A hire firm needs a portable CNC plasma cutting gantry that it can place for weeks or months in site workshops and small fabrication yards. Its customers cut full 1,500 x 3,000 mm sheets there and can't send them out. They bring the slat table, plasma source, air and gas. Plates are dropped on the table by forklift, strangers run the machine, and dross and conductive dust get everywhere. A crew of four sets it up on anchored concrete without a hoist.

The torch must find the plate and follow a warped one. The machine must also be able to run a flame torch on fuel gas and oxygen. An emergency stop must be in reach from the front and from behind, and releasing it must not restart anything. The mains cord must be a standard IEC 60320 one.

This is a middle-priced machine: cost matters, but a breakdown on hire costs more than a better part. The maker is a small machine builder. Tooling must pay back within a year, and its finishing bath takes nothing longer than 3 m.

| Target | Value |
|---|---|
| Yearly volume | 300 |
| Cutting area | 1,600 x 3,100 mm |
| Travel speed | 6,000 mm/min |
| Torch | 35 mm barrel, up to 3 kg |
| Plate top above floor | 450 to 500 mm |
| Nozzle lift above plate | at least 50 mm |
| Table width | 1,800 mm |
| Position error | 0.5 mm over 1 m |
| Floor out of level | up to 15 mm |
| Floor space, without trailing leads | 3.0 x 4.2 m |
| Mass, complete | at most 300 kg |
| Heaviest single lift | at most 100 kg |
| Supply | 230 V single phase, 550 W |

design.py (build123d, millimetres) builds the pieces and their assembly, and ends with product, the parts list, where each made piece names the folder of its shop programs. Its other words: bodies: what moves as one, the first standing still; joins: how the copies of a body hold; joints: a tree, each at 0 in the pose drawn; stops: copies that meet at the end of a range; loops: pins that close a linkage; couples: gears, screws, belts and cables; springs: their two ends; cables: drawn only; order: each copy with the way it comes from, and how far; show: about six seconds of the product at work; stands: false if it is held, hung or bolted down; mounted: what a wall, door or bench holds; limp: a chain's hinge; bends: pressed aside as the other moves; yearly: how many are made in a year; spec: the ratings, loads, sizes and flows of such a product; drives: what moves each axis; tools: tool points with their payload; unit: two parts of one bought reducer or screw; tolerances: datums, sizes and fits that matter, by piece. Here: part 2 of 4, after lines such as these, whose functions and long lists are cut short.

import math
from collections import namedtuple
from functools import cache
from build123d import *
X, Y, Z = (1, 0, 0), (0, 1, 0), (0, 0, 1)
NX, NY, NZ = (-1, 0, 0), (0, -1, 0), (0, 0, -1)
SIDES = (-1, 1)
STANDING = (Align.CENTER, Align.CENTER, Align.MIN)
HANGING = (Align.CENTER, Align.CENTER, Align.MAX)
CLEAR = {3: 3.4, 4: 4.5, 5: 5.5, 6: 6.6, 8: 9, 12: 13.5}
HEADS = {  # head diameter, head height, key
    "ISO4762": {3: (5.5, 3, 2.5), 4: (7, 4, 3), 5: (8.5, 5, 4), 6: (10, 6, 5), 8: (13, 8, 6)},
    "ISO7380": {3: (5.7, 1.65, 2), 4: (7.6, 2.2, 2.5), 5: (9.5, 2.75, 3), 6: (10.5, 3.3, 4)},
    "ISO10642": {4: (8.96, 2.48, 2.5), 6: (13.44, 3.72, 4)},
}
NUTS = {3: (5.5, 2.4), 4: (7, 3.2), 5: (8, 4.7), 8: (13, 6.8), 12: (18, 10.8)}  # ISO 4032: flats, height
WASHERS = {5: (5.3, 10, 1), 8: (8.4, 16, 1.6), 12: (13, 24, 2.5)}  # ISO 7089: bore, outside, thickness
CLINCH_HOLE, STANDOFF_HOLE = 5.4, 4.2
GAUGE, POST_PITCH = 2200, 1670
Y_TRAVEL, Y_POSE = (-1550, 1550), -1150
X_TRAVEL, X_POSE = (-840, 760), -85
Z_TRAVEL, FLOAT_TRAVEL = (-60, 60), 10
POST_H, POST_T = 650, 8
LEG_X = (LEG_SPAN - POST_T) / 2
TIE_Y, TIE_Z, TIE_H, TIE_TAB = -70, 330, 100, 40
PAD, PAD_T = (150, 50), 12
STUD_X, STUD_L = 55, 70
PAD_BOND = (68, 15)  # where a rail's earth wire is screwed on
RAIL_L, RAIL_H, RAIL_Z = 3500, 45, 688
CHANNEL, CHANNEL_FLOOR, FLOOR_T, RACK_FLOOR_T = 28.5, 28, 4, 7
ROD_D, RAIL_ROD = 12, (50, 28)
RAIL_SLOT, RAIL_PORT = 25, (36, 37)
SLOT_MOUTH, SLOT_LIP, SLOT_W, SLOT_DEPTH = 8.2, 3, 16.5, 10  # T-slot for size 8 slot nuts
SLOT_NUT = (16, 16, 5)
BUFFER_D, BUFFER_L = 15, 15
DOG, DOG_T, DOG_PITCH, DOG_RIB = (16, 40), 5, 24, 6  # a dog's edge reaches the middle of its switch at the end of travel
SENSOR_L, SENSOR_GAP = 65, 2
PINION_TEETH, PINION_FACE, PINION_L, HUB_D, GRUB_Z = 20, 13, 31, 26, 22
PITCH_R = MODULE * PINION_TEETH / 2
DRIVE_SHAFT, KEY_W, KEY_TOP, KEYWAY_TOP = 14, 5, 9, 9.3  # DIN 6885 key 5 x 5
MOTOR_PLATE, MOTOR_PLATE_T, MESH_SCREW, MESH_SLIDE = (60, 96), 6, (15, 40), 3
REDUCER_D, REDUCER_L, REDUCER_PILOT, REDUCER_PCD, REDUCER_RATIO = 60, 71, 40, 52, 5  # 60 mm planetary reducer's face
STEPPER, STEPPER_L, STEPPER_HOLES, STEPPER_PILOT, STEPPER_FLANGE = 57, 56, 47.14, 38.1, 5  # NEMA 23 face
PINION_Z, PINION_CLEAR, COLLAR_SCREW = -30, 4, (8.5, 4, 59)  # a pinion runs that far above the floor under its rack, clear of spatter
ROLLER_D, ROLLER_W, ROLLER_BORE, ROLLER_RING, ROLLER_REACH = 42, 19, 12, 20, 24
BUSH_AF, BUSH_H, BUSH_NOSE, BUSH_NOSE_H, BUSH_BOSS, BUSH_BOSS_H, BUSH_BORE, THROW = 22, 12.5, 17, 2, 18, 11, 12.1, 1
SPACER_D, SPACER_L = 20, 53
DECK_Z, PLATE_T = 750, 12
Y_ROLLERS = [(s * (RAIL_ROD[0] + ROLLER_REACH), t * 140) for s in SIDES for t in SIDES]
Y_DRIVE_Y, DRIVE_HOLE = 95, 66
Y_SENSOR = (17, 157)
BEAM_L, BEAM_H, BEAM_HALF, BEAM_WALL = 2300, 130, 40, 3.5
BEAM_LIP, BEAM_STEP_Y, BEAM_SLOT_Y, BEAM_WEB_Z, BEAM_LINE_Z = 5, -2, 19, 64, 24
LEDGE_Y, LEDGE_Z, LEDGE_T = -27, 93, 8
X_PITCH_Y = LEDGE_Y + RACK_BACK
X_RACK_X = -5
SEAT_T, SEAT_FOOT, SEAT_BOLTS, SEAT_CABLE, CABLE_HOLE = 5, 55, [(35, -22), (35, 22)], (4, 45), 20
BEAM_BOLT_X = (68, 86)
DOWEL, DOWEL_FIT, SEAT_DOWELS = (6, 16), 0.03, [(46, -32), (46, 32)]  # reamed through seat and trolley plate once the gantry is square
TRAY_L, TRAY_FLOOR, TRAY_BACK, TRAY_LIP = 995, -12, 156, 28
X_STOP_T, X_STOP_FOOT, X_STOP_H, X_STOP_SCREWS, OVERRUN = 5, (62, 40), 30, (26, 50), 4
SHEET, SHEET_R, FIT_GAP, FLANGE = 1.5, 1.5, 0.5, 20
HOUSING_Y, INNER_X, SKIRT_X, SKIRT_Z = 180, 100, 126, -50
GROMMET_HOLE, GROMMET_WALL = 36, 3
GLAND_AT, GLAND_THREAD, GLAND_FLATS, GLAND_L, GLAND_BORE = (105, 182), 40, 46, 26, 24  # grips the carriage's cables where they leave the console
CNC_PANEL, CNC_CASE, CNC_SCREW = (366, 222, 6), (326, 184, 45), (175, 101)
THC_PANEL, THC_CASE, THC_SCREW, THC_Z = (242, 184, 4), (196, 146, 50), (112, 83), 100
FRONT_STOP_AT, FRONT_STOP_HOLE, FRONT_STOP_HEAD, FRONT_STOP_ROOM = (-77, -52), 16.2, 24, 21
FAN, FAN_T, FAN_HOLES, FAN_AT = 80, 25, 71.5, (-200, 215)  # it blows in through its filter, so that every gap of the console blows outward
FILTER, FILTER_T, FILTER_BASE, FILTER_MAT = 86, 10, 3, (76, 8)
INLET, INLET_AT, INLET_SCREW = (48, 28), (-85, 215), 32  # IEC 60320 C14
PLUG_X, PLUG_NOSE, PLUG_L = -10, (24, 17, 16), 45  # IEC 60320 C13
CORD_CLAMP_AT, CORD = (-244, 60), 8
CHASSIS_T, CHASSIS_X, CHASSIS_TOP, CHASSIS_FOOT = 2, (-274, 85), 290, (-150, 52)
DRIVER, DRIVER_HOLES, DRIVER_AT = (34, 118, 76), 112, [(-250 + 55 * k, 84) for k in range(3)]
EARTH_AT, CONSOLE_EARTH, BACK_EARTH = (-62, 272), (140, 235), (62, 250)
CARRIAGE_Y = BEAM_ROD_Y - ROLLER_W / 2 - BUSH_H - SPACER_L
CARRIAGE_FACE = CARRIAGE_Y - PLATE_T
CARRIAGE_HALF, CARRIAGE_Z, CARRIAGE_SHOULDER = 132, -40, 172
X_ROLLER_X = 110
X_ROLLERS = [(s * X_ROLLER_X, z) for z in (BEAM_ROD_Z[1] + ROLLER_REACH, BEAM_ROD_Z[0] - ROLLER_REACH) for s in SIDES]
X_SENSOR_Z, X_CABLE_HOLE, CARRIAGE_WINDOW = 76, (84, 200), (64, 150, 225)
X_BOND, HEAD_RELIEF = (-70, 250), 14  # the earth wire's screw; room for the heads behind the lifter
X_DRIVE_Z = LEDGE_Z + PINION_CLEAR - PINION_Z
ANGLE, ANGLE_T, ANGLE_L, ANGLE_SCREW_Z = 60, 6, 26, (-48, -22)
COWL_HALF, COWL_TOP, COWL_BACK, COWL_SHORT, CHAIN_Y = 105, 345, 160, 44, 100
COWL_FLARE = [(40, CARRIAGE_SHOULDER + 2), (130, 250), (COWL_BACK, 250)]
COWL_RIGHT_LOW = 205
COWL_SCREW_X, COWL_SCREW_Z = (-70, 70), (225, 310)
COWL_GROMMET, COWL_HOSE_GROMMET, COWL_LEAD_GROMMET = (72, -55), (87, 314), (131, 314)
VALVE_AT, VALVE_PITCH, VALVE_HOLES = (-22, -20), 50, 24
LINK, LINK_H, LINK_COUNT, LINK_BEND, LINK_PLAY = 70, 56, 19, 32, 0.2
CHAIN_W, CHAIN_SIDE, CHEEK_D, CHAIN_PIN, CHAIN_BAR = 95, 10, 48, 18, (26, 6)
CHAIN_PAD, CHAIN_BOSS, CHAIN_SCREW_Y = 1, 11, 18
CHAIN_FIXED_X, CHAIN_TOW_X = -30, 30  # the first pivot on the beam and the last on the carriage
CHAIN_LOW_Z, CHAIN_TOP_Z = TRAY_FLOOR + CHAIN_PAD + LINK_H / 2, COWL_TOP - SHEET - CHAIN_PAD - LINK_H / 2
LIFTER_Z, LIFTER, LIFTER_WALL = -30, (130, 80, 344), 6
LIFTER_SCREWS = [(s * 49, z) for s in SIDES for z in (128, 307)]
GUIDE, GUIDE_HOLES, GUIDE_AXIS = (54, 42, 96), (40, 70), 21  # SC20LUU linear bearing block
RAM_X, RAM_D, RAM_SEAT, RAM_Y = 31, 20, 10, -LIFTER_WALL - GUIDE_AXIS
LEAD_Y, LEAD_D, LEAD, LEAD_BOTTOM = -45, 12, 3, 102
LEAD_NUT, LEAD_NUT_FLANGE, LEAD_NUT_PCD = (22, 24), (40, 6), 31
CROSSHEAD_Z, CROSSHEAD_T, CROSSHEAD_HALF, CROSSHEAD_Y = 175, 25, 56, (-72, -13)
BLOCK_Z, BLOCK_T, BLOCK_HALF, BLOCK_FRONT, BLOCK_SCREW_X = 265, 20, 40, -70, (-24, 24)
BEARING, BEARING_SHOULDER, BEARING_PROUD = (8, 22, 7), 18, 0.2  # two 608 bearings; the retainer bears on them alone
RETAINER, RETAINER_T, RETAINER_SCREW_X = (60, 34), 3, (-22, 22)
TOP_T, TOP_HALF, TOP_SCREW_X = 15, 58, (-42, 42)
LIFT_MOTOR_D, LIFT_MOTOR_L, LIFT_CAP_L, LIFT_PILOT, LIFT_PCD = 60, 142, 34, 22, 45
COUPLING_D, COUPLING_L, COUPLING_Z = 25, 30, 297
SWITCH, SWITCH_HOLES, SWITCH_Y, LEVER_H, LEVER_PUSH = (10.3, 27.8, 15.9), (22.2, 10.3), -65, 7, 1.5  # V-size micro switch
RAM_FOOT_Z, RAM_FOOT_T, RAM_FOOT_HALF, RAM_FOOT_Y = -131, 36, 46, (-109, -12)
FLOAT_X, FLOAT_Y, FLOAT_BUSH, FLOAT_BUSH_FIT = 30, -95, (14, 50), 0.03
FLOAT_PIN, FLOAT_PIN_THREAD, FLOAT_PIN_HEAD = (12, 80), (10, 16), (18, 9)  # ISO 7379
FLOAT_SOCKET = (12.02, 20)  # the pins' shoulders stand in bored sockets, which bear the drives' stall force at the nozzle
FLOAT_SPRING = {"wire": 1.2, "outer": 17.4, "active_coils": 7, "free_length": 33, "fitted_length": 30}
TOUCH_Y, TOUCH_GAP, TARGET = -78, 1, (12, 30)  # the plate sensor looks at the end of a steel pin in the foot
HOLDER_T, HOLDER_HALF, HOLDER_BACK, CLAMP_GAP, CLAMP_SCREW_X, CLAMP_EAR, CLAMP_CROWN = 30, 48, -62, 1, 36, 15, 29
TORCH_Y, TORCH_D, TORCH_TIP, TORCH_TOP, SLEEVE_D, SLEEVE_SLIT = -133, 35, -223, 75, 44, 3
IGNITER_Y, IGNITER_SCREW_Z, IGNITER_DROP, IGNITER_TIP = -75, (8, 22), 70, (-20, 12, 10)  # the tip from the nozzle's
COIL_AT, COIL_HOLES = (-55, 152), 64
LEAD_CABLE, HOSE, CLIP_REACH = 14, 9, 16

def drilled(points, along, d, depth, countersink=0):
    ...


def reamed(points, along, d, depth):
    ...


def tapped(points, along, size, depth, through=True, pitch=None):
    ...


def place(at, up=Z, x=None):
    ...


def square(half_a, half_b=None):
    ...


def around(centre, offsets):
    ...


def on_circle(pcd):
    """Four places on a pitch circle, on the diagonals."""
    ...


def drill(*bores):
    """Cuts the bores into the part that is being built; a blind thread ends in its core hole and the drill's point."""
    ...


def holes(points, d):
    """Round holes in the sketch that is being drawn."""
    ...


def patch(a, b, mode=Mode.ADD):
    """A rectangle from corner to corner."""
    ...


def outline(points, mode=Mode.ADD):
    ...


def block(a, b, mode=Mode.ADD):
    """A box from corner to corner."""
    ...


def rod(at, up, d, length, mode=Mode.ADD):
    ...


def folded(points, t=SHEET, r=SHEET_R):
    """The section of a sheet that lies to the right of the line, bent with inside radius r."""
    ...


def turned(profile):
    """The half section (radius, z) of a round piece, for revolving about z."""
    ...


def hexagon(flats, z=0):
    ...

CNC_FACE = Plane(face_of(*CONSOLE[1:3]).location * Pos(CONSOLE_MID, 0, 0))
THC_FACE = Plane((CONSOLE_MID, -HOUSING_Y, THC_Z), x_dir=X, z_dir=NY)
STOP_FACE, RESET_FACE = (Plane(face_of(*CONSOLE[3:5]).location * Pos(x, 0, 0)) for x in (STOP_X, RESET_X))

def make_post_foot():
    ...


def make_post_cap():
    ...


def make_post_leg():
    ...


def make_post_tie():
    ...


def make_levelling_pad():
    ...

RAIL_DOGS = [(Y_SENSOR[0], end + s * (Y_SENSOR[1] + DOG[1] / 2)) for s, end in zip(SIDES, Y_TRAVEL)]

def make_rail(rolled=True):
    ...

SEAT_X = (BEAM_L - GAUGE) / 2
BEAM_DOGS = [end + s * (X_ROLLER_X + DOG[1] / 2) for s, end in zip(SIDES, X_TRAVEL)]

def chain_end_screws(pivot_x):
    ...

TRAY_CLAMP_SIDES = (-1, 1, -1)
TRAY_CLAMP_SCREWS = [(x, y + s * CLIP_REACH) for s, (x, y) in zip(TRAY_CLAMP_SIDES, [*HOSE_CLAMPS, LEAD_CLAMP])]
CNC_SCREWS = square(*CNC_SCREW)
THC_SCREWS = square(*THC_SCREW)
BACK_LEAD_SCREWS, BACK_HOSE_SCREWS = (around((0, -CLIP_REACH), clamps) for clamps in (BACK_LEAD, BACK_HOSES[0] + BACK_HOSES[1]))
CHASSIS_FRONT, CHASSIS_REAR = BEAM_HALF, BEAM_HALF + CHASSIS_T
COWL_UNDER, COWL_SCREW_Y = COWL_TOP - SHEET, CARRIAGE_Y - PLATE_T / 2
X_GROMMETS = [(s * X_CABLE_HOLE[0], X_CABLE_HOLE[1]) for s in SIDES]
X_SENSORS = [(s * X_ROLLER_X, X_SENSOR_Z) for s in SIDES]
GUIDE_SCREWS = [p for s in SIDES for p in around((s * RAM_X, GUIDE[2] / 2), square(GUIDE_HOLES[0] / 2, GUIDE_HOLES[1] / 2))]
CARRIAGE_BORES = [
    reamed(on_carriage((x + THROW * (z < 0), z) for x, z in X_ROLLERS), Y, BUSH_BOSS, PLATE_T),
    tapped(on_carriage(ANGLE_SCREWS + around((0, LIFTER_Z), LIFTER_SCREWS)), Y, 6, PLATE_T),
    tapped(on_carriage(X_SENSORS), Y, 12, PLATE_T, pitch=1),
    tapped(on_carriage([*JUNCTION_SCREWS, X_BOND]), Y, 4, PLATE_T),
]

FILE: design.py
CARRIAGE_EDGE = [tapped([(x, COWL_SCREW_Y, COWL_UNDER) for x in COWL_SCREW_X], NZ, 4, 10, False), tapped([(SHEET - COWL_HALF, COWL_SCREW_Y, z) for z in COWL_SCREW_Z], X, 4, 10, False)]


def make_carriage_plate():
    with BuildPart() as plate:
        with BuildSketch(Plane.XZ.offset(-CARRIAGE_Y)) as face:
            patch((-CARRIAGE_HALF, CARRIAGE_Z), (CARRIAGE_HALF, CARRIAGE_SHOULDER))
            patch((SHEET - COWL_HALF, CARRIAGE_SHOULDER), (COWL_HALF - SHEET - FIT_GAP, COWL_UNDER))
            fillet(face.vertices().filter_by(lambda v: abs(v.X) > COWL_HALF or v.Y > CARRIAGE_SHOULDER + 1), 5)
            holes(X_GROMMETS, CABLE_HOLE)
            holes(around((0, LIFTER_Z), GUIDE_SCREWS), HEAD_RELIEF)
            with Locations((0, CARRIAGE_WINDOW[2])):
                RectangleRounded(*CARRIAGE_WINDOW[:2], 12, mode=Mode.SUBTRACT)
        extrude(amount=PLATE_T)
        drill(*CARRIAGE_BORES, *CARRIAGE_EDGE)
    return plate.part


X_DRIVE_Y = X_PITCH_Y - PITCH_R
ANGLE_BORES = [
    tapped([(0, X_DRIVE_Y - CARRIAGE_Y + s * MESH_SCREW[0], 0) for s in SIDES], NZ, 5, ANGLE_T),
    drilled([(0, 0, z) for z in ANGLE_SCREW_Z], Y, CLEAR[6], ANGLE_T),
]


def make_motor_angle():
    with BuildPart() as angle:
        with BuildSketch(Plane.YZ):
            patch((0, 0), (ANGLE, -ANGLE_T))
            patch((0, 0), (ANGLE_T, -ANGLE))
        extrude(amount=ANGLE_L / 2, both=True)
        drill(*ANGLE_BORES)
    return angle.part


VALVE_SCREWS = around(VALVE_AT, square(VALVE_PITCH, VALVE_HOLES / 2))


def make_carriage_cowl():
    """Covers the cross drive; its left wall flares back over the beam, its right wall stops short of the chain."""
    low = COWL_FLARE[0][1]
    with BuildPart() as cowl:
        section = folded([(-COWL_HALF, low), (-COWL_HALF, COWL_TOP), (COWL_HALF, COWL_TOP), (COWL_HALF, COWL_RIGHT_LOW)])
        extrude(Plane.XZ.offset(-CARRIAGE_FACE) * section, COWL_BACK - CARRIAGE_FACE, dir=Y)
        with BuildSketch(Plane.YZ):
            outline([*COWL_FLARE, (COWL_BACK, low)])
        extrude(amount=-COWL_HALF, mode=Mode.SUBTRACT)
        block((COWL_HALF - 3 * SHEET - SHEET_R, COWL_SHORT, low), (COWL_HALF, COWL_BACK, COWL_TOP), Mode.SUBTRACT)
        top = lambda points: [(x, y, COWL_TOP) for x, y in points]
        drill(drilled(top([*[(x, COWL_SCREW_Y) for x in COWL_SCREW_X], *VALVE_SCREWS]), NZ, CLEAR[4], SHEET),
              drilled(top(chain_end_screws(CHAIN_TOW_X)), NZ, CLEAR[5], SHEET),
              drilled(top([COWL_GROMMET]), NZ, GROMMET_HOLE, SHEET),
              drilled([(-COWL_HALF, *at) for at in (COWL_HOSE_GROMMET, COWL_LEAD_GROMMET)], X, GROMMET_HOLE, SHEET),
              drilled([(-COWL_HALF, COWL_SCREW_Y, z) for z in COWL_SCREW_Z], X, CLEAR[4], SHEET))
    return cowl.part


# ---------------------------------------------------------------- lifter

LIFTER_INSIDE = LIFTER[0] / 2 - LIFTER_WALL
TOP_Z = LIFTER[2] - TOP_T
BLOCK_SCREWS = [(x, BLOCK_Z + BLOCK_T / 2) for x in BLOCK_SCREW_X]
TOP_SCREWS = [(x, TOP_Z + TOP_T / 2) for x in TOP_SCREW_X]
SWITCH_RISE = SWITCH[2] / 2 + LEVER_H - LEVER_PUSH
SWITCH_Z = (CROSSHEAD_Z + Z_TRAVEL[0] - SWITCH_RISE, CROSSHEAD_Z + CROSSHEAD_T + Z_TRAVEL[1] + SWITCH_RISE)
SWITCH_SCREWS = [(SWITCH_Y + s * SWITCH_HOLES[0] / 2, z - end * s * SWITCH_HOLES[1] / 2) for end, z in zip(SIDES, SWITCH_Z) for s in SIDES]
COIL_SCREWS = around(COIL_AT, [(0, s * COIL_HOLES / 2) for s in SIDES])
LIFTER_BORES = [
    drilled([(x, 0, z) for x, z in TOP_SCREWS], NY, CLEAR[6], LIFTER_WALL, HEADS["ISO10642"][6][0]),
    drilled([(x, 0, z) for x, z in GUIDE_SCREWS + BLOCK_SCREWS], NY, CLEAR[6] + 0.4, LIFTER_WALL),  # wide, so that the blocks settle to shafts and screw
    drilled([(x, 0, z) for x, z in LIFTER_SCREWS], NY, CLEAR[6], LIFTER_WALL),
    drilled([(LIFTER[0] / 2, y, z) for y, z in SWITCH_SCREWS], NX, CLEAR[3], LIFTER_WALL),
    tapped([(LIFTER[0] / 2, y, z) for y, z in COIL_SCREWS], NX, 4, LIFTER_WALL),
]


def make_lifter_body():
    with BuildPart() as body:
        with BuildSketch():
            patch((-LIFTER[0] / 2, 0), (LIFTER[0] / 2, -LIFTER[1]))
            patch((-LIFTER_INSIDE, -LIFTER_WALL), (LIFTER_INSIDE, -LIFTER[1]), Mode.SUBTRACT)
        extrude(amount=LIFTER[2])
        drill(*LIFTER_BORES)
    return body.part


def slab(half, span, thickness, corner=3):
    """The blank of a milled lifter piece, in the part that is being built."""
    with BuildSketch() as face:
        with Locations((0, sum(span) / 2)):
            RectangleRounded(2 * half, span[1] - span[0], corner)
    extrude(face.sketch, thickness)


TOP_SPAN, BLOCK_SPAN = (-LIFTER[1], -LIFTER_WALL), (BLOCK_FRONT, -LIFTER_WALL)
LIFT_MOTOR_SCREWS = around((0, LEAD_Y), on_circle(LIFT_PCD))
TOP_CABLE_HOLE = (46, -66)
TOP_BORES = [drilled([(x, y, TOP_T) for x, y in LIFT_MOTOR_SCREWS], NZ, CLEAR[5], TOP_T), drilled([(*TOP_CABLE_HOLE, TOP_T)], NZ, 14, TOP_T)]
TOP_EDGE = [tapped([(x, -LIFTER_WALL, TOP_T / 2) for x in TOP_SCREW_X], NY, 6, 12, False)]
TOP_PILOT = LIFT_PILOT + 0.05


def make_lifter_top():
    with BuildPart() as top:
        slab(TOP_HALF, TOP_SPAN, TOP_T)
        rod((0, LEAD_Y, 0), Z, TOP_PILOT, TOP_T, Mode.SUBTRACT)
        drill(*TOP_BORES, *TOP_EDGE)
    return top.part


BLOCK_BORES = [tapped([(x, LEAD_Y, BLOCK_T) for x in RETAINER_SCREW_X], NZ, 4, 9, False)]
BLOCK_EDGE = [tapped([(x, -LIFTER_WALL, BLOCK_T / 2) for x in BLOCK_SCREW_X], NY, 6, 12, False)]
BEARING_SEAT, RETAINER_Z = 2 * BEARING[2] - BEARING_PROUD, BLOCK_Z + BLOCK_T + BEARING_PROUD


def make_bearing_block():
    with BuildPart() as housing:
        slab(BLOCK_HALF, BLOCK_SPAN, BLOCK_T)
        drill(drilled([(0, LEAD_Y, BLOCK_T)], NZ, BEARING[1], BEARING_SEAT, BEARING[1] + 1), drilled([(0, LEAD_Y, BLOCK_T)], NZ, BEARING_SHOULDER, BLOCK_T))
        drill(*BLOCK_BORES, *BLOCK_EDGE)
    return housing.part


def make_bearing_retainer():
    with BuildPart() as retainer:
        with BuildSketch():
            RectangleRounded(*RETAINER, 4)
            holes([(0, 0)], BEARING_SHOULDER)
            holes([(x, 0) for x in RETAINER_SCREW_X], CLEAR[4])
        extrude(amount=RETAINER_T)
    return retainer.part


RAMS = [(s * RAM_X, RAM_Y) for s in SIDES]
RAM_SOCKET, HEAD_SINK, RAM_WEB = RAM_D + 0.03, 11, 8.5  # the web lies between a socket and its screw's head
LEAD_NUT_SCREWS = around((0, LEAD_Y), on_circle(LEAD_NUT_PCD))
LEAD_NUT_SEAT = LEAD_NUT[0] + 0.2
CROSSHEAD_BORES = [tapped([(x, y, 0) for x, y in LEAD_NUT_SCREWS], Z, 4, 11, False)]


def ram_sockets(z, way, thickness):
    """A seat for each ram in the face at z, and the sunk screw hole from the other face."""
    drill(drilled([(x, y, z) for x, y in RAMS], (0, 0, way), RAM_SOCKET, RAM_SEAT, RAM_SOCKET + 1),
          drilled([(x, y, z) for x, y in RAMS], (0, 0, way), CLEAR[6], thickness),
          drilled([(x, y, z + way * thickness) for x, y in RAMS], (0, 0, -way), HEAD_SINK, thickness - RAM_SEAT - RAM_WEB))


def make_crosshead():
    with BuildPart() as crosshead:
        slab(CROSSHEAD_HALF, CROSSHEAD_Y, CROSSHEAD_T)
        ram_sockets(0, 1, CROSSHEAD_T)
        rod((0, LEAD_Y, 0), Z, LEAD_NUT_SEAT, CROSSHEAD_T, Mode.SUBTRACT)
        drill(*CROSSHEAD_BORES)
    return crosshead.part


FLOAT_PINS = [(s * FLOAT_X, FLOAT_Y) for s in SIDES]
RAM_FOOT_BORES = [tapped([(x, y, RAM_FOOT_T) for x, y in FLOAT_PINS], NZ, FLOAT_PIN_THREAD[0], RAM_FOOT_T)]
TARGET_BORE = reamed([(0, TOUCH_Y, RAM_FOOT_T)], NZ, TARGET[0] - DOWEL_FIT, RAM_FOOT_T)


def make_lifter_foot():
    with BuildPart() as foot:
        slab(RAM_FOOT_HALF, RAM_FOOT_Y, RAM_FOOT_T)
        ram_sockets(RAM_FOOT_T, -1, RAM_FOOT_T)
        drill(*RAM_FOOT_BORES, TARGET_BORE, drilled(RAM_FOOT_BORES[0].points, NZ, *FLOAT_SOCKET, FLOAT_SOCKET[0] + 1))
    return foot.part


HOLDER_SPAN = (TORCH_Y + CLAMP_GAP, HOLDER_BACK)
HOLDER_BORES = [reamed([(x, y, HOLDER_T) for x, y in FLOAT_PINS], NZ, FLOAT_BUSH[0], HOLDER_T), tapped([(0, TOUCH_Y, HOLDER_T)], NZ, 12, HOLDER_T, pitch=1)]
HOLDER_EDGE = [
    tapped([(s * CLAMP_SCREW_X, HOLDER_SPAN[0], HOLDER_T / 2) for s in SIDES], Y, 6, 16, False),
    tapped([(-HOLDER_HALF, IGNITER_Y, z) for z in IGNITER_SCREW_Z], X, 4, 8, False),
]


def make_torch_holder():
    with BuildPart() as holder:
        slab(HOLDER_HALF, HOLDER_SPAN, HOLDER_T, 2)
        rod((0, TORCH_Y, 0), Z, SLEEVE_D, HOLDER_T, Mode.SUBTRACT)
        drill(*HOLDER_BORES, *HOLDER_EDGE)
    return holder.part


CLAMP_EDGE = [drilled([(s * CLAMP_SCREW_X, -CLAMP_EAR, HOLDER_T / 2) for s in SIDES], Y, CLEAR[6], CLAMP_EAR - CLAMP_GAP)]


def make_clamp_cap():
    half = [(HOLDER_HALF, -CLAMP_GAP), (HOLDER_HALF, -CLAMP_EAR), (CLAMP_SCREW_X - 9, -CLAMP_EAR), (14, -CLAMP_CROWN)]
    with BuildPart() as cap:
        with BuildSketch() as face:
            outline([*half, *[(-x, y) for x, y in half[::-1]]])
            fillet(face.vertices().filter_by(lambda v: abs(v.X) > CLAMP_SCREW_X), 1)
            fillet(face.vertices().filter_by(lambda v: abs(v.X) < CLAMP_SCREW_X), 9)
            holes([(0, 0)], SLEEVE_D)
        extrude(amount=HOLDER_T)
        drill(*CLAMP_EDGE)
    return cap.part


def make_torch_sleeve():
    """Keeps the arc's voltage off the holder, and closes on the torch at its slit."""
    with BuildPart() as sleeve:
        rod((0, 0, 0), Z, SLEEVE_D, HOLDER_T)
        rod((0, 0, 0), Z, TORCH_D, HOLDER_T, Mode.SUBTRACT)
        block((0, -SLEEVE_SLIT / 2, 0), (SLEEVE_D, SLEEVE_SLIT / 2, HOLDER_T), Mode.SUBTRACT)
    return sleeve.part


def make_float_spring():
    with BuildPart() as spring:
        with BuildSketch():
            Circle(FLOAT_SPRING["outer"] / 2)
            Circle(FLOAT_SPRING["outer"] / 2 - FLOAT_SPRING["wire"], mode=Mode.SUBTRACT)
        extrude(amount=FLOAT_SPRING["fitted_length"])
    return spring.part


# ---------------------------------------------------------------- bought fasteners


@cache
def screw(standard, d, length):
    head, height, key = HEADS[standard][d]
    r, tip = d / 2, min(0.12 * d, 0.6)
    shank = [(0, -length), (r - tip, -length), (r, tip - length)]
    crown = {
        "ISO4762": [(r, 0), (head / 2, 0), (head / 2, 0.9 * height), (head / 2 - 0.1 * height, height), (0, height)],
        "ISO7380": [(r, 0), (head / 2, 0), (head / 2, 0.15 * height), (0.45 * head, 0.4 * height), (0.33 * head, 0.8 * height), (0.66 * key, height), (0, height)],
        "ISO10642": [(r, -height), (head / 2, 0), (0, 0)],
    }[standard]
    with BuildPart() as part:
        revolve(turned(shank + crown), Axis.Z)
        extrude(hexagon(key, crown[-1][1]), -0.55 * height, mode=Mode.SUBTRACT)
    return part.part


@cache
def set_screw(d, length):
    with BuildPart() as part:
        revolve(turned([(0, -length), (0.38 * d, -length), (d / 2, 0.12 * d - length), (d / 2, 0), (0, 0)]), Axis.Z)
        extrude(hexagon(d / 2), -0.39 * length, mode=Mode.SUBTRACT)
    return part.part


@cache
def nut(d, flats=None, height=None, collar=0):
    flats, height = flats or NUTS[d][0], height or NUTS[d][1]
    a, b = flats / 2, flats / math.sqrt(3) + 0.01
    with BuildPart() as part:
        extrude(hexagon(flats), height)
        revolve(turned([(0, 0), (a - 0.01, 0), (b, 0.7 * (b - a)), (b, height - 0.7 * (b - a)), (a - 0.01, height), (0, height)]), Axis.Z, mode=Mode.INTERSECT)
        if collar:
            revolve(turned([(0, height), (0.94 * a, height), (0.8 * a, height + collar), (0, height + collar)]), Axis.Z)
        rod((0, 0, 0), Z, d, height + collar, Mode.SUBTRACT)
    return part.part


@cache
def ring(bore, outside, height):
    with BuildPart() as part:
        with BuildSketch():
            Circle(outside / 2)
            Circle(bore / 2, mode=Mode.SUBTRACT)
        extrude(amount=height)
    return part.part


def shaft(d, length, up=Z):
    with BuildPart() as part:
        rod((0, 0, 0), up, d, length)
        chamfer(part.edges().filter_by(GeomType.CIRCLE), 0.6)
    return part.part


def make_clinch_nut():
    with BuildPart() as part:
        revolve(turned([(2, -0.9), (CLINCH_HOLE / 2, -0.9), (CLINCH_HOLE / 2, 0), (3.95, 0), (3.95, 2), (2, 2)]), Axis.Z)
    return part.part


def make_earth_stud():
    with BuildPart() as part:
        revolve(turned([(0, 0), (2, 0), (2, 11.5), (1.55, 12), (0, 12)]), Axis.Z)
    return part.part


def make_slot_nut():
    """Its shoulders bear on the slot's lips at z = 0."""
    with BuildPart() as part:
        Box(*SLOT_NUT, align=STANDING)
        Box(SLOT_MOUTH - 0.4, SLOT_NUT[1], SLOT_LIP - 0.5, align=HANGING)
        rod((0, 0, -SLOT_LIP), Z, 6, SLOT_DEPTH, Mode.SUBTRACT)
    return part.part


def make_buffer():
    with BuildPart() as part:
        rod((0, 0, 0), Z, BUFFER_D, BUFFER_L)
        fillet(part.edges().sort_by(Axis.Z)[-1], 2)
        rod((0, 0, 0), NZ, 4, 6)
    return part.part


def grommet(wall, hole=GROMMET_HOLE, lip=2):
    a, b = hole / 2 - GROMMET_WALL, hole / 2
    with BuildPart() as part:
        revolve(turned([(a, 2), (b + 2, 2), (b + 2, 0), (b, 0), (b, -wall), (b + lip, -wall), (b + lip, -wall - 2), (a, -wall - 2)]), Axis.Z)
    return part.part


def make_cable_gland():
    with BuildPart() as part:
        rod((0, 0, 0), Z, GLAND_FLATS - 2, GLAND_L)
        fillet(part.edges().sort_by(Axis.Z)[-1], 7)
        extrude(hexagon(GLAND_FLATS), 7)
        rod((0, 0, 0), NZ, GLAND_THREAD, 10)
        rod((0, 0, -10), Z, GLAND_BORE, GLAND_L + 10, Mode.SUBTRACT)
    return part.part


def p_clip(bore):
    """Its screw is at the origin, and the lead runs along y."""
    r = bore / 2
    with BuildPart() as part:
        with BuildSketch(Plane.XZ):
            with Locations((CLIP_REACH, r + 1.5)):
                Circle(r + 1.5)
            patch((-6, 0), (CLIP_REACH, 2))
            holes([(CLIP_REACH, r + 1.5)], 2 * r)
        extrude(amount=6, both=True)
        rod((0, 0, 0), Z, CLEAR[4], 2, Mode.SUBTRACT)
    return part.part


# ---------------------------------------------------------------- bought mechanics


def make_roller_outer_ring():
    """The 120 degree groove touches the rod on both flanks."""
    r, middle = ROLLER_D / 2, ROLLER_W / 2
    apex = ROLLER_REACH - ROD_D / 2 / math.cos(math.radians(30))
    half, bore = (r - apex) * math.tan(math.radians(60)), ROLLER_RING / 2 + 0.05
    with BuildPart() as part:
        revolve(turned([(bore, 0), (r - 0.5, 0), (r, 0.5), (r, middle - half), (apex, middle), (r, middle + half), (r, ROLLER_W - 0.5), (r - 0.5, ROLLER_W), (bore, ROLLER_W)]), Axis.Z)
    return part.part


def make_sensor():
    """Flush M12 inductive switch, threaded right to its sensing face, which is the origin."""
    with BuildPart() as part:
        revolve(turned([(0, 0), (5.5, 0), (6, 0.5), (6, SENSOR_L - 3), (3.5, SENSOR_L - 3), (3.5, SENSOR_L), (0, SENSOR_L)]), Axis.Z)
    return part.part


ADAPTER_Z = 47


def make_reducer():
    with BuildPart() as part:
        rod((0, 0, 0), Z, REDUCER_D, ADAPTER_Z)
        rod((0, 0, 0), NZ, REDUCER_PILOT, 3)
        with BuildSketch(Plane.XY.offset(ADAPTER_Z)):
            RectangleRounded(REDUCER_D, REDUCER_D, 5)
        extrude(amount=REDUCER_L - ADAPTER_Z)
        revolve(turned([(0, -3), (8.55, -3), (8.55, 16), (23, 16), (23, 42), (10.05, 42), (10.05, 50), (17, 50), (17, REDUCER_L - 2),
                        (STEPPER_PILOT / 2 + 0.02, REDUCER_L - 2), (STEPPER_PILOT / 2 + 0.02, REDUCER_L), (0, REDUCER_L)]), Axis.Z, mode=Mode.SUBTRACT)
        drill(drilled([(x, y, 0) for x, y in on_circle(REDUCER_PCD)], Z, 5, 9), drilled([(x, y, REDUCER_L) for x, y in square(STEPPER_HOLES / 2)], NZ, 4, 10))
        rod(COLLAR_SCREW, Y, 8, REDUCER_D / 2, Mode.SUBTRACT)
    return part.part


def make_reducer_output():
    with BuildPart() as part:
        r = DRIVE_SHAFT / 2
        revolve(turned([(0, -35), (r - 0.5, -35), (r, -34.5), (r, -5), (8.5, -5), (8.5, 16.05), (22, 16.05), (22, 30), (0, 30)]), Axis.Z)
        block((0, -KEY_W / 2, -33), (KEY_TOP, KEY_W / 2, -8))
    return part.part


def make_reducer_input():
    """A slit collar takes the motor's shaft."""
    x, seat, z = COLLAR_SCREW
    with BuildPart() as part:
        revolve(turned([(0, 30.05), (5, 30.05), (5, 42), (10, 42), (10, 50.05), (15, 50.05), (15, 66), (4, 66), (4, 49), (0, 49)]), Axis.Z)
        block((0, -0.5, 51), (15, 0.5, 66), Mode.SUBTRACT)
        drill(drilled([(x, seat, z)], Y, 7.5, 12), drilled([(x, seat, z)], NY, CLEAR[4], seat), drilled([(x, 0, z)], NY, 4, 15))
    return part.part


def make_stepper():
    with BuildPart() as part:
        with BuildSketch():
            RectangleRounded(STEPPER, STEPPER, 4)
            holes(square(STEPPER_HOLES / 2), 5)
        extrude(amount=STEPPER_FLANGE)
        with BuildSketch(Plane.XY.offset(STEPPER_FLANGE)):
            Rectangle(STEPPER, STEPPER)
            with Locations(*square(STEPPER / 2)):
                RectangleRounded(20, 20, 4.5, mode=Mode.SUBTRACT)
        extrude(amount=STEPPER_L - STEPPER_FLANGE)
        rod((0, 0, 0), NZ, STEPPER_PILOT, 1.6)
        revolve(turned([(0, -2), (4.03, -2), (4.03, 7.95), (18.2, 7.95), (18.2, 46.05), (4.03, 46.05), (4.03, 53), (0, 53)]), Axis.Z, mode=Mode.SUBTRACT)
    return part.part


def make_stepper_rotor():
    with BuildPart() as part:
        revolve(turned([(0, -21), (3.5, -21), (4, -20.5), (4, 8), (18, 8), (18, 46), (4, 46), (4, 52), (0, 52)]), Axis.Z)
    return part.part


def make_chain_link():
    """From pivot to pivot along x. Its shoulders let the chain bend toward +z alone, and by LINK_BEND at most."""
    a, b, h = 2 * LINK_PLAY, LINK - 2 * LINK_PLAY, LINK_H / 2
    relief, inside, layer = h * math.tan(math.radians(LINK_BEND / 2)), CHAIN_W / 2 - CHAIN_SIDE, (CHAIN_SIDE - LINK_PLAY) / 2
    pivots = [(0, 0), (LINK, 0)]
    with BuildPart() as link:
        with BuildSketch(mode=Mode.PRIVATE) as web:
            outline([(a, -h), (b, -h), (b, 0), (b - relief, h), (a + relief, h), (a, 0)])
        for s in SIDES:
            with BuildSketch(Plane.XZ.offset(s * inside)):
                add(web.sketch)
                holes(pivots, CHEEK_D + 2 * LINK_PLAY)
            extrude(amount=s * CHAIN_SIDE)
            for depth, own, other, bore in ((0, *pivots[::-1], CHAIN_PIN), (CHAIN_SIDE - layer, *pivots, CHAIN_PIN + LINK_PLAY)):
                with BuildSketch(Plane.XZ.offset(s * (inside + depth))):
                    add(web.sketch)
                    with Locations(own):
                        Circle(CHEEK_D / 2)
                    holes([other], CHEEK_D + 2 * LINK_PLAY)
                    holes([own], bore)
                extrude(amount=s * layer)
        with Locations(*[(LINK / 2, 0, s * (h - CHAIN_BAR[1] / 2)) for s in SIDES]):
            Box(CHAIN_BAR[0], 2 * inside, CHAIN_BAR[1])
    return link.part


CHAIN_END_HOLES = [(LINK / 2, s * CHAIN_SCREW_Y, -LINK_H / 2 - CHAIN_PAD) for s in SIDES]


def make_chain_end_link():
    with BuildPart() as end:
        add(make_chain_link())
        with Locations((LINK / 2, 0, -LINK_H / 2)):
            Box(CHAIN_BAR[0], CHAIN_W, CHAIN_PAD, align=HANGING)
            Box(CHAIN_BAR[0], CHAIN_W - 2 * CHAIN_SIDE, CHAIN_BOSS, align=STANDING)
        drill(drilled(CHAIN_END_HOLES, Z, 5, CHAIN_PAD + CHAIN_BOSS))
    return end.part


def make_guide_block():
    with BuildPart() as part:
        with BuildSketch() as face:
            patch((-GUIDE[0] / 2, 0), (GUIDE[0] / 2, -GUIDE[1]))
            chamfer(face.vertices().group_by(Axis.Y)[0], 7)
            holes([(0, -GUIDE_AXIS)], RAM_D + 0.02)
        extrude(amount=GUIDE[2])
        drill(drilled([(x, 0, GUIDE[2] / 2 + z) for x, z in square(GUIDE_HOLES[0] / 2, GUIDE_HOLES[1] / 2)], NY, 6, 13))
    return part.part


RAM_Z = RAM_FOOT_Z + RAM_FOOT_T - RAM_SEAT
RAM_L = CROSSHEAD_Z + RAM_SEAT - RAM_Z


def make_ram():
    with BuildPart() as part:
        add(shaft(RAM_D, RAM_L))
        drill(drilled([(0, 0, 0)], Z, 6, 16), drilled([(0, 0, RAM_L)], NZ, 6, 16))
    return part.part


BEARING_Z = BLOCK_Z + BLOCK_T - BEARING_SEAT
LEAD_THREAD_END, LEAD_TOP = BLOCK_Z + BLOCK_T + 11, COUPLING_Z + 14


def make_lead_screw():
    r = LEAD_D / 2
    with BuildPart() as part:
        revolve(turned([(0, LEAD_BOTTOM), (r - 1.5, LEAD_BOTTOM), (r, LEAD_BOTTOM + 1.5), (r, BEARING_Z), (4, BEARING_Z), (4, LEAD_THREAD_END), (3, LEAD_THREAD_END), (3, LEAD_TOP), (0, LEAD_TOP)]), Axis.Z)
        block((-3, -3, COUPLING_Z + 1), (3, -2.5, LEAD_TOP), Mode.SUBTRACT)
    return part.part


def make_lead_nut():
    with BuildPart() as part:
        rod((0, 0, 0), Z, *LEAD_NUT)
        rod((0, 0, 0), NZ, *LEAD_NUT_FLANGE)
        drill(drilled([(0, 0, LEAD_NUT[1])], NZ, LEAD_D + 0.1, LEAD_NUT[1] + LEAD_NUT_FLANGE[1]), drilled([(x, y, 0) for x, y in on_circle(LEAD_NUT_PCD)], NZ, CLEAR[4], LEAD_NUT_FLANGE[1]))
    return part.part


COUPLING_GRUBS = [(7, 2.5), (23, 3.5)]  # height, and the flat that the grub bears on


def make_coupling():
    with BuildPart() as part:
        r = COUPLING_D / 2
        revolve(turned([(3, 0), (r, 0), (r, 12), (r - 1, 12), (r - 1, 18), (r, 18), (r, COUPLING_L), (4, COUPLING_L), (4, 15), (3, 15)]), Axis.Z)
        drill(drilled([(0, -r, z) for z, _ in COUPLING_GRUBS], Y, 4, r))
    return part.part


def make_lifter_motor():
    with BuildPart() as part:
        r = LIFT_MOTOR_D / 2
        revolve(turned([(4.03, -3), (LIFT_PILOT / 2, -3), (LIFT_PILOT / 2, 0), (r, 0), (r, 44), (r - 1, 46), (r - 1, LIFT_MOTOR_L), (0, LIFT_MOTOR_L), (0, 24.05), (12.1, 24.05), (12.1, 13.95), (4.03, 13.95)]), Axis.Z)
        drill(drilled([(x, y, 0) for x, y in on_circle(LIFT_PCD)], Z, 5, 9))
    return part.part


def make_lifter_motor_cap():
    with BuildPart() as part:
        rod((0, 0, LIFT_MOTOR_L), Z, LIFT_MOTOR_D - 2, LIFT_CAP_L)
        fillet(part.edges().sort_by(Axis.Z)[-1], 6)
    return part.part


def make_lifter_motor_shaft():
    with BuildPart() as part:
        revolve(turned([(0, -30), (4, -30), (4, 14), (12, 14), (12, 24), (0, 24)]), Axis.Z)
        block((-4, -4, -30), (4, -3.5, -15), Mode.SUBTRACT)
    return part.part


def make_lift_switch():
    with BuildPart() as part:
        Box(*SWITCH)
        drill(drilled([(SWITCH[0] / 2, s * SWITCH_HOLES[0] / 2, s * SWITCH_HOLES[1] / 2) for s in SIDES], NX, 3.2, SWITCH[0]))
    return part.part


def make_lift_switch_lever():
    top = SWITCH[2] / 2
    with BuildPart() as part:
        leaf = folded([(-13.5, top + 0.3), (-11, top + 0.3), (13, top + LEVER_H), (16, top + LEVER_H)], 0.3, 1)
        extrude(Plane.YZ * leaf, 2, both=True)
    return part.part


def make_float_pin():
    with BuildPart() as part:
        (d, top), (size, length), (head, height) = FLOAT_PIN, FLOAT_PIN_THREAD, FLOAT_PIN_HEAD
        revolve(turned([(0, -length), (size / 2 - 0.6, -length), (size / 2, 0.6 - length), (size / 2, 0), (d / 2, 0), (d / 2, top), (head / 2, top), (head / 2, top + height), (0, top + height)]), Axis.Z)
        extrude(hexagon(6, top + height), -5, mode=Mode.SUBTRACT)
    return part.part


def make_torch():
    """The origin is the nozzle's tip."""
    r, top = TORCH_D / 2, TORCH_TOP - TORCH_TIP
    with BuildPart() as part:
        revolve(turned([(0, 8), (10, 8), (19, 32), (19, 50), (22, 52), (22, 72), (20, 73), (20, 76), (22, 77), (22, 98), (r, 102), (r, top - 1), (r - 1, top), (0, top)]), Axis.Z)
    return part.part


def make_torch_nozzle():
    with BuildPart() as part:
        revolve(turned([(0.7, 0), (3, 0), (7, 5), (7, 8), (0.7, 8)]), Axis.Z)
    return part.part


def make_torch_boot():
    r = TORCH_D / 2 - 1
    with BuildPart() as part:
        with BuildSketch(Plane.XZ):
            with BuildLine():
                Polyline((21, -28), (r, -28), (r, 0), (LEAD_CABLE / 2 + 0.5, 0), (LEAD_CABLE / 2 + 0.5, 54), (12, 54))
                ThreePointArc((12, 54), (27, 8), (21, -28))
            make_face()
        revolve(axis=Axis.Z)
    return part.part


HOLDER_Z = RAM_FOOT_Z + RAM_FOOT_T
IGNITER_AT = (-HOLDER_HALF, IGNITER_Y, HOLDER_Z - IGNITER_DROP)


def make_igniter():
    """Lights the flame torch with a spark between its live and its earthed electrode. It floats with the holder, and ends above the nozzle."""
    top, tip = IGNITER_DROP + HOLDER_T, Vector(0, TORCH_Y, TORCH_TIP) + Vector(IGNITER_TIP) - Vector(IGNITER_AT)
    with BuildPart() as part:
        with BuildSketch(Plane.YZ):
            patch((-10, 0), (10, top))
            Circle(11)
            holes([(0, IGNITER_DROP + z) for z in IGNITER_SCREW_Z], CLEAR[4])
        extrude(amount=-2)
        rod((-14, 0, 0), X, 14, 32)
        for root, end in ((Vector(4, 0, 0), tip - Vector(6, 0, 0)), (Vector(14, 0, 0), tip)):
            rod(root, end - root, 3, (end - root).length)
    return part.part


def make_igniter_boot():
    with BuildPart() as part:
        rod((-14, 0, 0), NX, 20, 38)
        fillet(part.edges().sort_by(Axis.X)[0], 6)
    return part.part


# ---------------------------------------------------------------- bought electrics; each stands on its mounting face, z = 0

CNC_GLASS, CNC_GLASS_AT, CNC_INLAY = (210, 112), (-40, 26), (336, 190)
CNC_F_KEYS = [(-140 + 29 * k, -60) for k in range(8)]
CNC_PAD_KEYS = [(92 + 20 * i, 72 - 21 * j) for i in range(4) for j in range(5)] + around((122, -58), [(0, 20), (0, -20), (-22, 0), (22, 0), (0, 0)])
THC_GLASS, THC_GLASS_AT = (108, 68), (-33, 27)
THC_KEYS = [key for i in range(4) for key in around(FRONT_STOP_AT, [(28 * i, 0), (28 * i, 22)]) if key != FRONT_STOP_AT]
THC_KEYS += [(50 + 19 * i, 54 - 16 * j) for i in range(3) for j in range(4)] + [(50, -18), (88, -18)] + around((69, -46), [(0, 15), (0, -15), (-19, 0), (19, 0)])

F_KEY, PAD_KEY, THC_KEY = (20, 30), (16, 16), (14, 11)


def keys(points, size, mode=Mode.ADD):
    with Locations(*points):
        RectangleRounded(*size, 2, mode=mode)


def panel_unit(panel, case, screws):
    with BuildPart() as part:
        with BuildSketch():
            RectangleRounded(*panel[:2], 5)
            holes(screws, CLEAR[4])
        extrude(amount=panel[2])
        Box(*case, align=HANGING)
    return part.part


def make_controller():
    with BuildPart() as part:
        add(panel_unit(CNC_PANEL, CNC_CASE, CNC_SCREWS))
        with Locations((0, 0, 2)):
            Box(*CNC_INLAY, CNC_PANEL[2], align=STANDING, mode=Mode.SUBTRACT)
    return part.part


def make_controller_face():
    with BuildPart() as part:
        with BuildSketch(Plane.XY.offset(3)):
            Rectangle(*CNC_INLAY)
            keys([CNC_GLASS_AT], [size + 2 for size in CNC_GLASS], Mode.SUBTRACT)
            keys(CNC_F_KEYS, F_KEY, Mode.SUBTRACT)
            keys(CNC_PAD_KEYS, PAD_KEY, Mode.SUBTRACT)
        extrude(amount=2)
    return part.part


def make_controller_keys():
    with BuildPart() as part:
        with BuildSketch(Plane.XY.offset(2)):
            Rectangle(*CNC_INLAY)
        extrude(amount=1)
        with BuildSketch(Plane.XY.offset(3)):
            keys(CNC_F_KEYS, F_KEY)
            keys(CNC_PAD_KEYS, PAD_KEY)
        extrude(amount=3.5)
    return part.part


def inlay(at, size, z, height):
    with BuildPart() as part:
        with BuildSketch(Plane.XY.offset(z)):
            keys([at], size)
        extrude(amount=height)
    return part.part


def make_height_controller_keys():
    with BuildPart() as part:
        with BuildSketch(Plane.XY.offset(0.5)):
            Rectangle(*THC_CASE[:2])
            holes([FRONT_STOP_AT], FRONT_STOP_HEAD)
        extrude(amount=1)
        with BuildSketch(Plane.XY.offset(1.5)):
            keys(THC_KEYS, THC_KEY)
        extrude(amount=THC_PANEL[2])
    return part.part


def make_height_controller():
    """The front stop button goes through a corner of its face plate, beside the case."""
    with BuildPart() as part:
        add(panel_unit(THC_PANEL, THC_CASE, THC_SCREWS))
        with Locations(FRONT_STOP_AT):
            Box(2 * FRONT_STOP_ROOM, 2 * FRONT_STOP_ROOM, THC_CASE[2], align=HANGING, mode=Mode.SUBTRACT)
        rod((*FRONT_STOP_AT, 0), Z, FRONT_STOP_HOLE, THC_PANEL[2], Mode.SUBTRACT)
        with BuildSketch(Plane.XY.offset(2)):
            keys([THC_GLASS_AT], [size + 2 for size in THC_GLASS])
        extrude(amount=2, mode=Mode.SUBTRACT)
        add(make_height_controller_keys(), mode=Mode.SUBTRACT)
    return part.part


def make_stepper_driver():
    w, h, deep = DRIVER
    with BuildPart() as part:
        Box(w, h, 4, align=STANDING)
        Box(w, h - 20, deep - 8, align=STANDING)
        with Locations(*[(x, 0, 4) for x in (w / 2 - 2, w / 2 - 7)]):
            Box(2.5, h, deep, align=STANDING, mode=Mode.SUBTRACT)
        with Locations(*[(-5, s * 26, 0) for s in SIDES]):
            Box(14, 36, deep, align=STANDING)
        drill(drilled([(0, s * DRIVER_HOLES / 2, 0) for s in SIDES], Z, CLEAR[4], 4))
    return part.part


def supply(size, screws, thread):
    """An enclosed supply, with its terminal strip in the step at the +x end."""
    w, h, deep = size
    with BuildPart() as part:
        Box(*size, align=STANDING)
        block((w / 2 - 14, 2 - h / 2, deep - 12), (w / 2, h / 2 - 2, deep), Mode.SUBTRACT)
        with Locations((-7, 0, deep)):
            with GridLocations(8, 0, round(w / 12) - 1, 1):
                Box(3, h - 30, 2, mode=Mode.SUBTRACT)
        drill(drilled([(x, y, 0) for x, y in screws], Z, thread, 6))
    return part.part


def tabbed_box(size, screws, tab, narrow=0):
    """A case with a fixing tab at two ends."""
    with BuildPart() as part:
        with BuildSketch():
            RectangleRounded(size[0] - narrow, 2 * max(y for _, y in screws) + 11, 3)
            holes(screws, CLEAR[4])
        extrude(amount=tab)
        with BuildSketch():
            RectangleRounded(*size[:2], 2)
        extrude(amount=size[2])
    return part.part


def make_fan():
    with BuildPart() as part:
        with BuildSketch():
            RectangleRounded(FAN, FAN, 4)
            Circle(FAN / 2 - 2, mode=Mode.SUBTRACT)
            Circle(15)
            holes(square(FAN_HOLES / 2), 4)
        extrude(amount=FAN_T)
        with BuildSketch():
            Rectangle(FAN - 2, 4)
            Rectangle(4, FAN - 2)
        extrude(amount=3)
        with Locations((0, 0, 14)):
            with PolarLocations(25, 7):
                Box(22, 18, 1.2, rotation=(35, 0, 0))
    return part.part


def make_fan_filter():
    """The mat lies on the grille, and is pulled out past the frame's lip to be washed."""
    d, thickness = FILTER_MAT
    with BuildPart() as part:
        with BuildSketch():
            RectangleRounded(FILTER, FILTER, 5)
            Circle(d / 2 - 3, mode=Mode.SUBTRACT)
        extrude(amount=FILTER_T)
        rod((0, 0, 0), Z, d, thickness, Mode.SUBTRACT)
        screws = [(x, y, FILTER_T) for x, y in square(FAN_HOLES / 2)]
        drill(drilled(screws, NZ, CLEAR[4], FILTER_T), drilled(screws, NZ, 9, FILTER_T - FILTER_BASE))
    return part.part


def make_mains_inlet():
    with BuildPart() as part:
        with BuildSketch():
            RectangleRounded(2 * INLET_SCREW + 12, INLET[1] + 6, 5)
            holes([(s * INLET_SCREW, 0) for s in SIDES], CLEAR[4])
        extrude(amount=3)
        Box(*INLET, 45, align=HANGING)
        with Locations((PLUG_X, 0, 3)):
            Box(*PLUG_NOSE, align=HANGING, mode=Mode.SUBTRACT)
        block((10, -9, 3), (22, 9, 6))
    return part.part


def make_mains_plug():
    with BuildPart() as part:
        with Locations((PLUG_X, 0, 3)):
            Box(*PLUG_NOSE, align=HANGING)
        with BuildSketch(Plane.XY.offset(3)):
            with Locations((PLUG_X, 0)):
                RectangleRounded(PLUG_NOSE[0] + 4, PLUG_NOSE[1] + 4, 5)
        extrude(amount=26, taper=4)
        rod((PLUG_X, 0, 3), Z, CORD + 4, PLUG_L - 3)
    return part.part


def make_round_socket():
    with BuildPart() as part:
        revolve(turned([(0, -16), (6, -16), (6, -9), (8, -9), (8, 0), (9.5, 0), (9.5, 2), (8, 2), (8, 8), (6.5, 8), (6.5, 1), (0, 1)]), Axis.Z)
    return part.part


def make_stop_button():
    with BuildPart() as part:
        revolve(turned([(0, -42), (10, -42), (10, -12), (11, -12), (11, 0), (15, 0), (15, 9), (8, 9), (8, 14), (0, 14)]), Axis.Z)
    return part.part


def make_stop_mushroom():
    with BuildPart() as part:
        rod((0, 0, 14), Z, 40, 12)
        fillet(part.edges().sort_by(Axis.Z)[-1], 7)
    return part.part


def make_reset_button():
    with BuildPart() as part:
        revolve(turned([(0, -42), (10, -42), (10, -12), (11, -12), (11, 0), (15, 0), (15, 8), (13, 10), (11, 10), (11, 8), (0, 8)]), Axis.Z)
    return part.part


def make_front_stop_button():
    with BuildPart() as part:
        revolve(turned([(0, -34), (7.5, -34), (7.5, -12), (8, -12), (8, 0), (9.5, 0), (9.5, 5), (6, 5), (6, 10), (0, 10)]), Axis.Z)
    return part.part


def make_front_stop_mushroom():
    with BuildPart() as part:
        rod((0, 0, 10), Z, FRONT_STOP_HEAD, 10)
        fillet(part.edges().sort_by(Axis.Z)[-1], 5)
    return part.part


VALVE_H, VALVE_PORT = 22, 38


def make_gas_valve():
    """Three valves in one body. The left inlet feeds the fuel valve, the middle one both oxygen valves; each valve has its own outlet."""
    with BuildPart() as part:
        Box(2 * VALVE_PITCH + 34, 42, VALVE_H, align=STANDING)
        for k in (-1, 0):
            rod((k * VALVE_PITCH, 0, VALVE_H / 2), Y, HOSE, VALVE_PORT)
        for k in (-1, 0, 1):
            extrude(place((k * VALVE_PITCH, -21, VALVE_H / 2), NY, X) * hexagon(17), 12)
        drill(drilled([(x, y, 0) for x, y in square(VALVE_PITCH, VALVE_HOLES / 2)], Z, 4, 8))
    return part.part


def make_valve_coil():
    with BuildPart() as part:
        rod((0, 0, VALVE_H), Z, 38, 44)
        fillet(part.edges().sort_by(Axis.Z)[-1], 4)
        extrude(hexagon(13, VALVE_H + 44), 6)
    return part.part


# ---------------------------------------------------------------- where everything stands

POSTS = [Pos(s * GAUGE / 2, k * POST_PITCH, 0) for s in SIDES for k in (-1, 0, 1)]
PAD_Z = RAIL_Z - PAD_T
STUDS = [post * Pos(s * STUD_X, 0, 0) for post in POSTS for s in SIDES]
PAD_SCREWS = [post * Pos(s * RAIL_SLOT, 0, PAD_Z) for post in POSTS for s in SIDES]
RAILS = [Pos(s * GAUGE / 2, 0, RAIL_Z) for s in SIDES]
RAIL_ENDS = [rail * Rot(0, 0, turn) * Pos(0, -RAIL_L / 2, 0) for rail in RAILS for turn in (0, 180)]
GANTRY = Pos(0, Y_POSE, DECK_Z)
LEFT, RIGHT = TROLLEYS = [GANTRY * Pos(s * GAUGE / 2, 0, 0) for s in SIDES]
CARRIAGE = GANTRY * Pos(X_POSE, 0, 0)
LIFT = CARRIAGE * Pos(0, CARRIAGE_FACE, LIFTER_Z)
LEAD_AXIS = LIFT * Pos(0, LEAD_Y, 0)
TORCH_AXIS = LIFT * Pos(0, TORCH_Y, 0)

RAIL_RACKS = [rail * Pos(-PITCH_R, 0, CHANNEL_FLOOR) for rail in RAILS]
BEAM_RACK = GANTRY * Pos(X_RACK_X, X_PITCH_Y, LEDGE_Z) * Rot(0, 0, -90)
DOGS = [RAILS[0] * Pos(x, y, CHANNEL_FLOOR) for x, y in RAIL_DOGS] + [GANTRY * place((x, -BEAM_HALF, X_SENSOR_Z), NY, Z) for x in BEAM_DOGS]
DOGS += [RAILS[1] * Pos(*RAIL_DOGS[0], CHANNEL_FLOOR)]  # the far trolley's home
DRIVES = [trolley * Pos(0, Y_DRIVE_Y, 0) for trolley in TROLLEYS] + [CARRIAGE * Pos(0, X_DRIVE_Y, X_DRIVE_Z) * Rot(0, 0, -90)]
DEGREES_PER_MM = 180 / (math.pi * PITCH_R)
ALONG_RACK = [Y_POSE + Y_DRIVE_Y] * 2 + [X_POSE - X_RACK_X]
PINIONS = [drive * Rot(0, 0, (along * DEGREES_PER_MM + 180 / PINION_TEETH) % (360 / PINION_TEETH)) for drive, along in zip(DRIVES, ALONG_RACK)]
STEPPER_Z = MOTOR_PLATE_T + REDUCER_L

# Each set of four rollers has its two fixed ones first, then its two eccentric ones.
STATIONS = [trolley * place((x, y, -PLATE_T), Z, Y) for trolley in TROLLEYS for x, y in Y_ROLLERS] + [CARRIAGE * place((x, CARRIAGE_Y, z), NY, X) for x, z in X_ROLLERS]
ROLLERS = [station * Pos(0, 0, -BUSH_H - ROLLER_W - SPACER_L * (k >= 8)) for k, station in enumerate(STATIONS)]

X_BUFFER_X = [end + s * (X_ROLLER_X + ROLLER_D / 2 + OVERRUN + BUFFER_L) for s, end in zip(SIDES, X_TRAVEL)]
X_STOPS = [GANTRY * Pos(x, BEAM_SLOT_Y, BEAM_H) for x in (X_BUFFER_X[0] - X_STOP_T, X_BUFFER_X[1])]  # both feet point to the right
X_STOP_SCREW_PLACES = [stop * Pos(x, 0, 0) for stop in X_STOPS for x in X_STOP_SCREWS]
SEAT_SCREWS = [trolley * Pos(s * (SEAT_X + x), y, SEAT_T) for s, trolley in zip(SIDES, TROLLEYS) for x, y in SEAT_BOLTS]
BEAM_BOLTS = [trolley * Pos(-s * x, BEAM_SLOT_Y, 0) for s, trolley in zip(SIDES, TROLLEYS) for x in BEAM_BOLT_X]
Y_SENSORS = [trolley * Pos(Y_SENSOR[0], s * Y_SENSOR[1], 0) for trolley, s in ((LEFT, -1), (LEFT, 1), (RIGHT, -1))]
Y_SENSOR_Z = RAIL_Z + CHANNEL_FLOOR + DOG_T + SENSOR_GAP - DECK_Z
SENSORS = [at * Pos(0, 0, Y_SENSOR_Z) for at in Y_SENSORS] + [CARRIAGE * place((x, -BEAM_HALF - DOG_T - SENSOR_GAP, z), NY) for x, z in X_SENSORS]
TOUCH = LIFT * Pos(0, TOUCH_Y, HOLDER_Z)
LIFT_SWITCHES = [LIFT * Pos(LIFTER_INSIDE - SWITCH[0] / 2, SWITCH_Y, z) * Rot(0, turn, 0) for z, turn in zip(SWITCH_Z, (0, 180))]
CNC, THC, STOP, RESET = (LEFT * face.location for face in (CNC_FACE, THC_FACE, STOP_FACE, RESET_FACE))
FRONT_STOP = THC * Pos(*FRONT_STOP_AT, THC_PANEL[2])
BACK_Y = HOUSING_Y + SHEET
FLIP = Rot(180, 0, 0)


def chain_frames(bends):
    """Each link's frame on the gantry, from the fixed end link to the towed one."""
    frames = [Pos(CHAIN_FIXED_X - LINK, CHAIN_Y, CHAIN_LOW_Z)]
    for bend in [*bends, 180 - sum(bends)]:
        frames.append(frames[-1] * Pos(LINK, 0, 0) * Rot(0, -bend, 0))
    return frames


def chain_bends(carriage_x):
    """The angle at each pivot: the chain lies in its tray, rolls up as tightly as it can and runs straight to the carriage."""
    lying, turn = LINK_COUNT / 3, 170
    for _ in range(150):
        slopes = [min(max((k + 1 - lying) * LINK_BEND, 0), turn) for k in range(LINK_COUNT)]
        lying += (carriage_x + CHAIN_TOW_X - CHAIN_FIXED_X - sum(LINK * math.cos(math.radians(s)) for s in slopes)) / (3 * LINK)
        turn -= (CHAIN_TOP_Z - CHAIN_LOW_Z - sum(LINK * math.sin(math.radians(s)) for s in slopes)) / LINK_COUNT
    return [b - a for a, b in zip([0, *slopes], slopes)]


BENDS = chain_bends(X_POSE)
CHAIN = [GANTRY * frame for frame in chain_frames(BENDS)]
CHAIN_ENDS = [CHAIN[0], CHAIN[-1]]


def on_rear(points, y):
    """Places on a face of the console that looks backward."""
    return [LEFT * place((x, y, z), Y, NX) for x, z in points]


def on_front(points, y):
    return [LEFT * place((x, y, z), NY, X) for x, z in points]


def row(frames, points, z=0, turn=Location()):
    """Each of the points at height z, in each of the frames."""
    return [frame * Pos(x, y, z) * turn for frame in frames for x, y in points]


def times(places, piece):
    return [at * piece for at in places]


EARTH_STUDS = [(*on_rear([EARTH_AT], CHASSIS_FRONT), CHASSIS_T), (LEFT * place((INNER_X, *CONSOLE_EARTH), NX), SHEET), (*on_front([BACK_EARTH], BACK_Y), SHEET)]
RAIL_BONDS = [POSTS[k] * Pos(s * PAD_BOND[0], s * PAD_BOND[1], RAIL_Z) for k, s in zip((2, 5), SIDES)]
BONDS = [*RAIL_BONDS, CARRIAGE * place((X_BOND[0], CARRIAGE_Y, X_BOND[1]), Y)]
TRAY_CLAMPS = [GANTRY * Pos(x, y, TRAY_FLOOR) * Rot(0, 0, -90 * s) for s, (x, y) in zip(TRAY_CLAMP_SIDES, TRAY_CLAMP_SCREWS)]
BACK_LEAD_CLAMPS, BACK_HOSE_CLAMPS = ([LEFT * place((x, BACK_Y, z), Y, Z) for x, z in screws] for screws in (BACK_LEAD_SCREWS, BACK_HOSE_SCREWS))

if __name__ == "__main__":
    cap, button, sunk = (lambda d, length, standard=standard: screw(standard, d, length) for standard in HEADS)
    slot_nut, clinch_nut, buffer, lead_clip, wall_grommet = make_slot_nut(), make_clinch_nut(), make_buffer(), p_clip(LEAD_CABLE), grommet(SHEET)
    assembly = Compound(children=[
        *times(POSTS, make_post_foot()),  # Post foot
        *times(row(POSTS, [(s * LEG_X, 0) for s in SIDES]), make_post_leg()),  # Post leg
        *times(row(POSTS, [(0, TIE_Y)], TIE_Z), make_post_tie()),  # Post tie
        *times(row(POSTS, [(0, 0)], POST_H - POST_T), make_post_cap()),  # Post cap
        *times(row(POSTS, [(0, 0)], PAD_Z), make_levelling_pad()),  # Levelling pad
        *times(row(STUDS, [(0, 0)], RAIL_Z), shaft(12, STUD_L, NZ)),  # Levelling stud
        *times(row(STUDS, [(0, 0)], POST_H) + row(STUDS, [(0, 0)], POST_H - POST_T, FLIP), ring(*WASHERS[12])),  # Levelling washer
        *times(row(STUDS, [(0, 0)], POST_H + WASHERS[12][2]), nut(12)),  # Levelling nut
        *times(row(STUDS, [(0, 0)], POST_H - POST_T - WASHERS[12][2], FLIP), nut(12)),  # Levelling lock nut
        *times([at * FLIP for at in PAD_SCREWS], cap(6, 20)),  # Pad screw
        *times(row(PAD_SCREWS, [(0, 0)], PAD_T + SLOT_LIP), slot_nut),  # Rail slot nut
        *times(RAILS, make_rail()),  # Rail
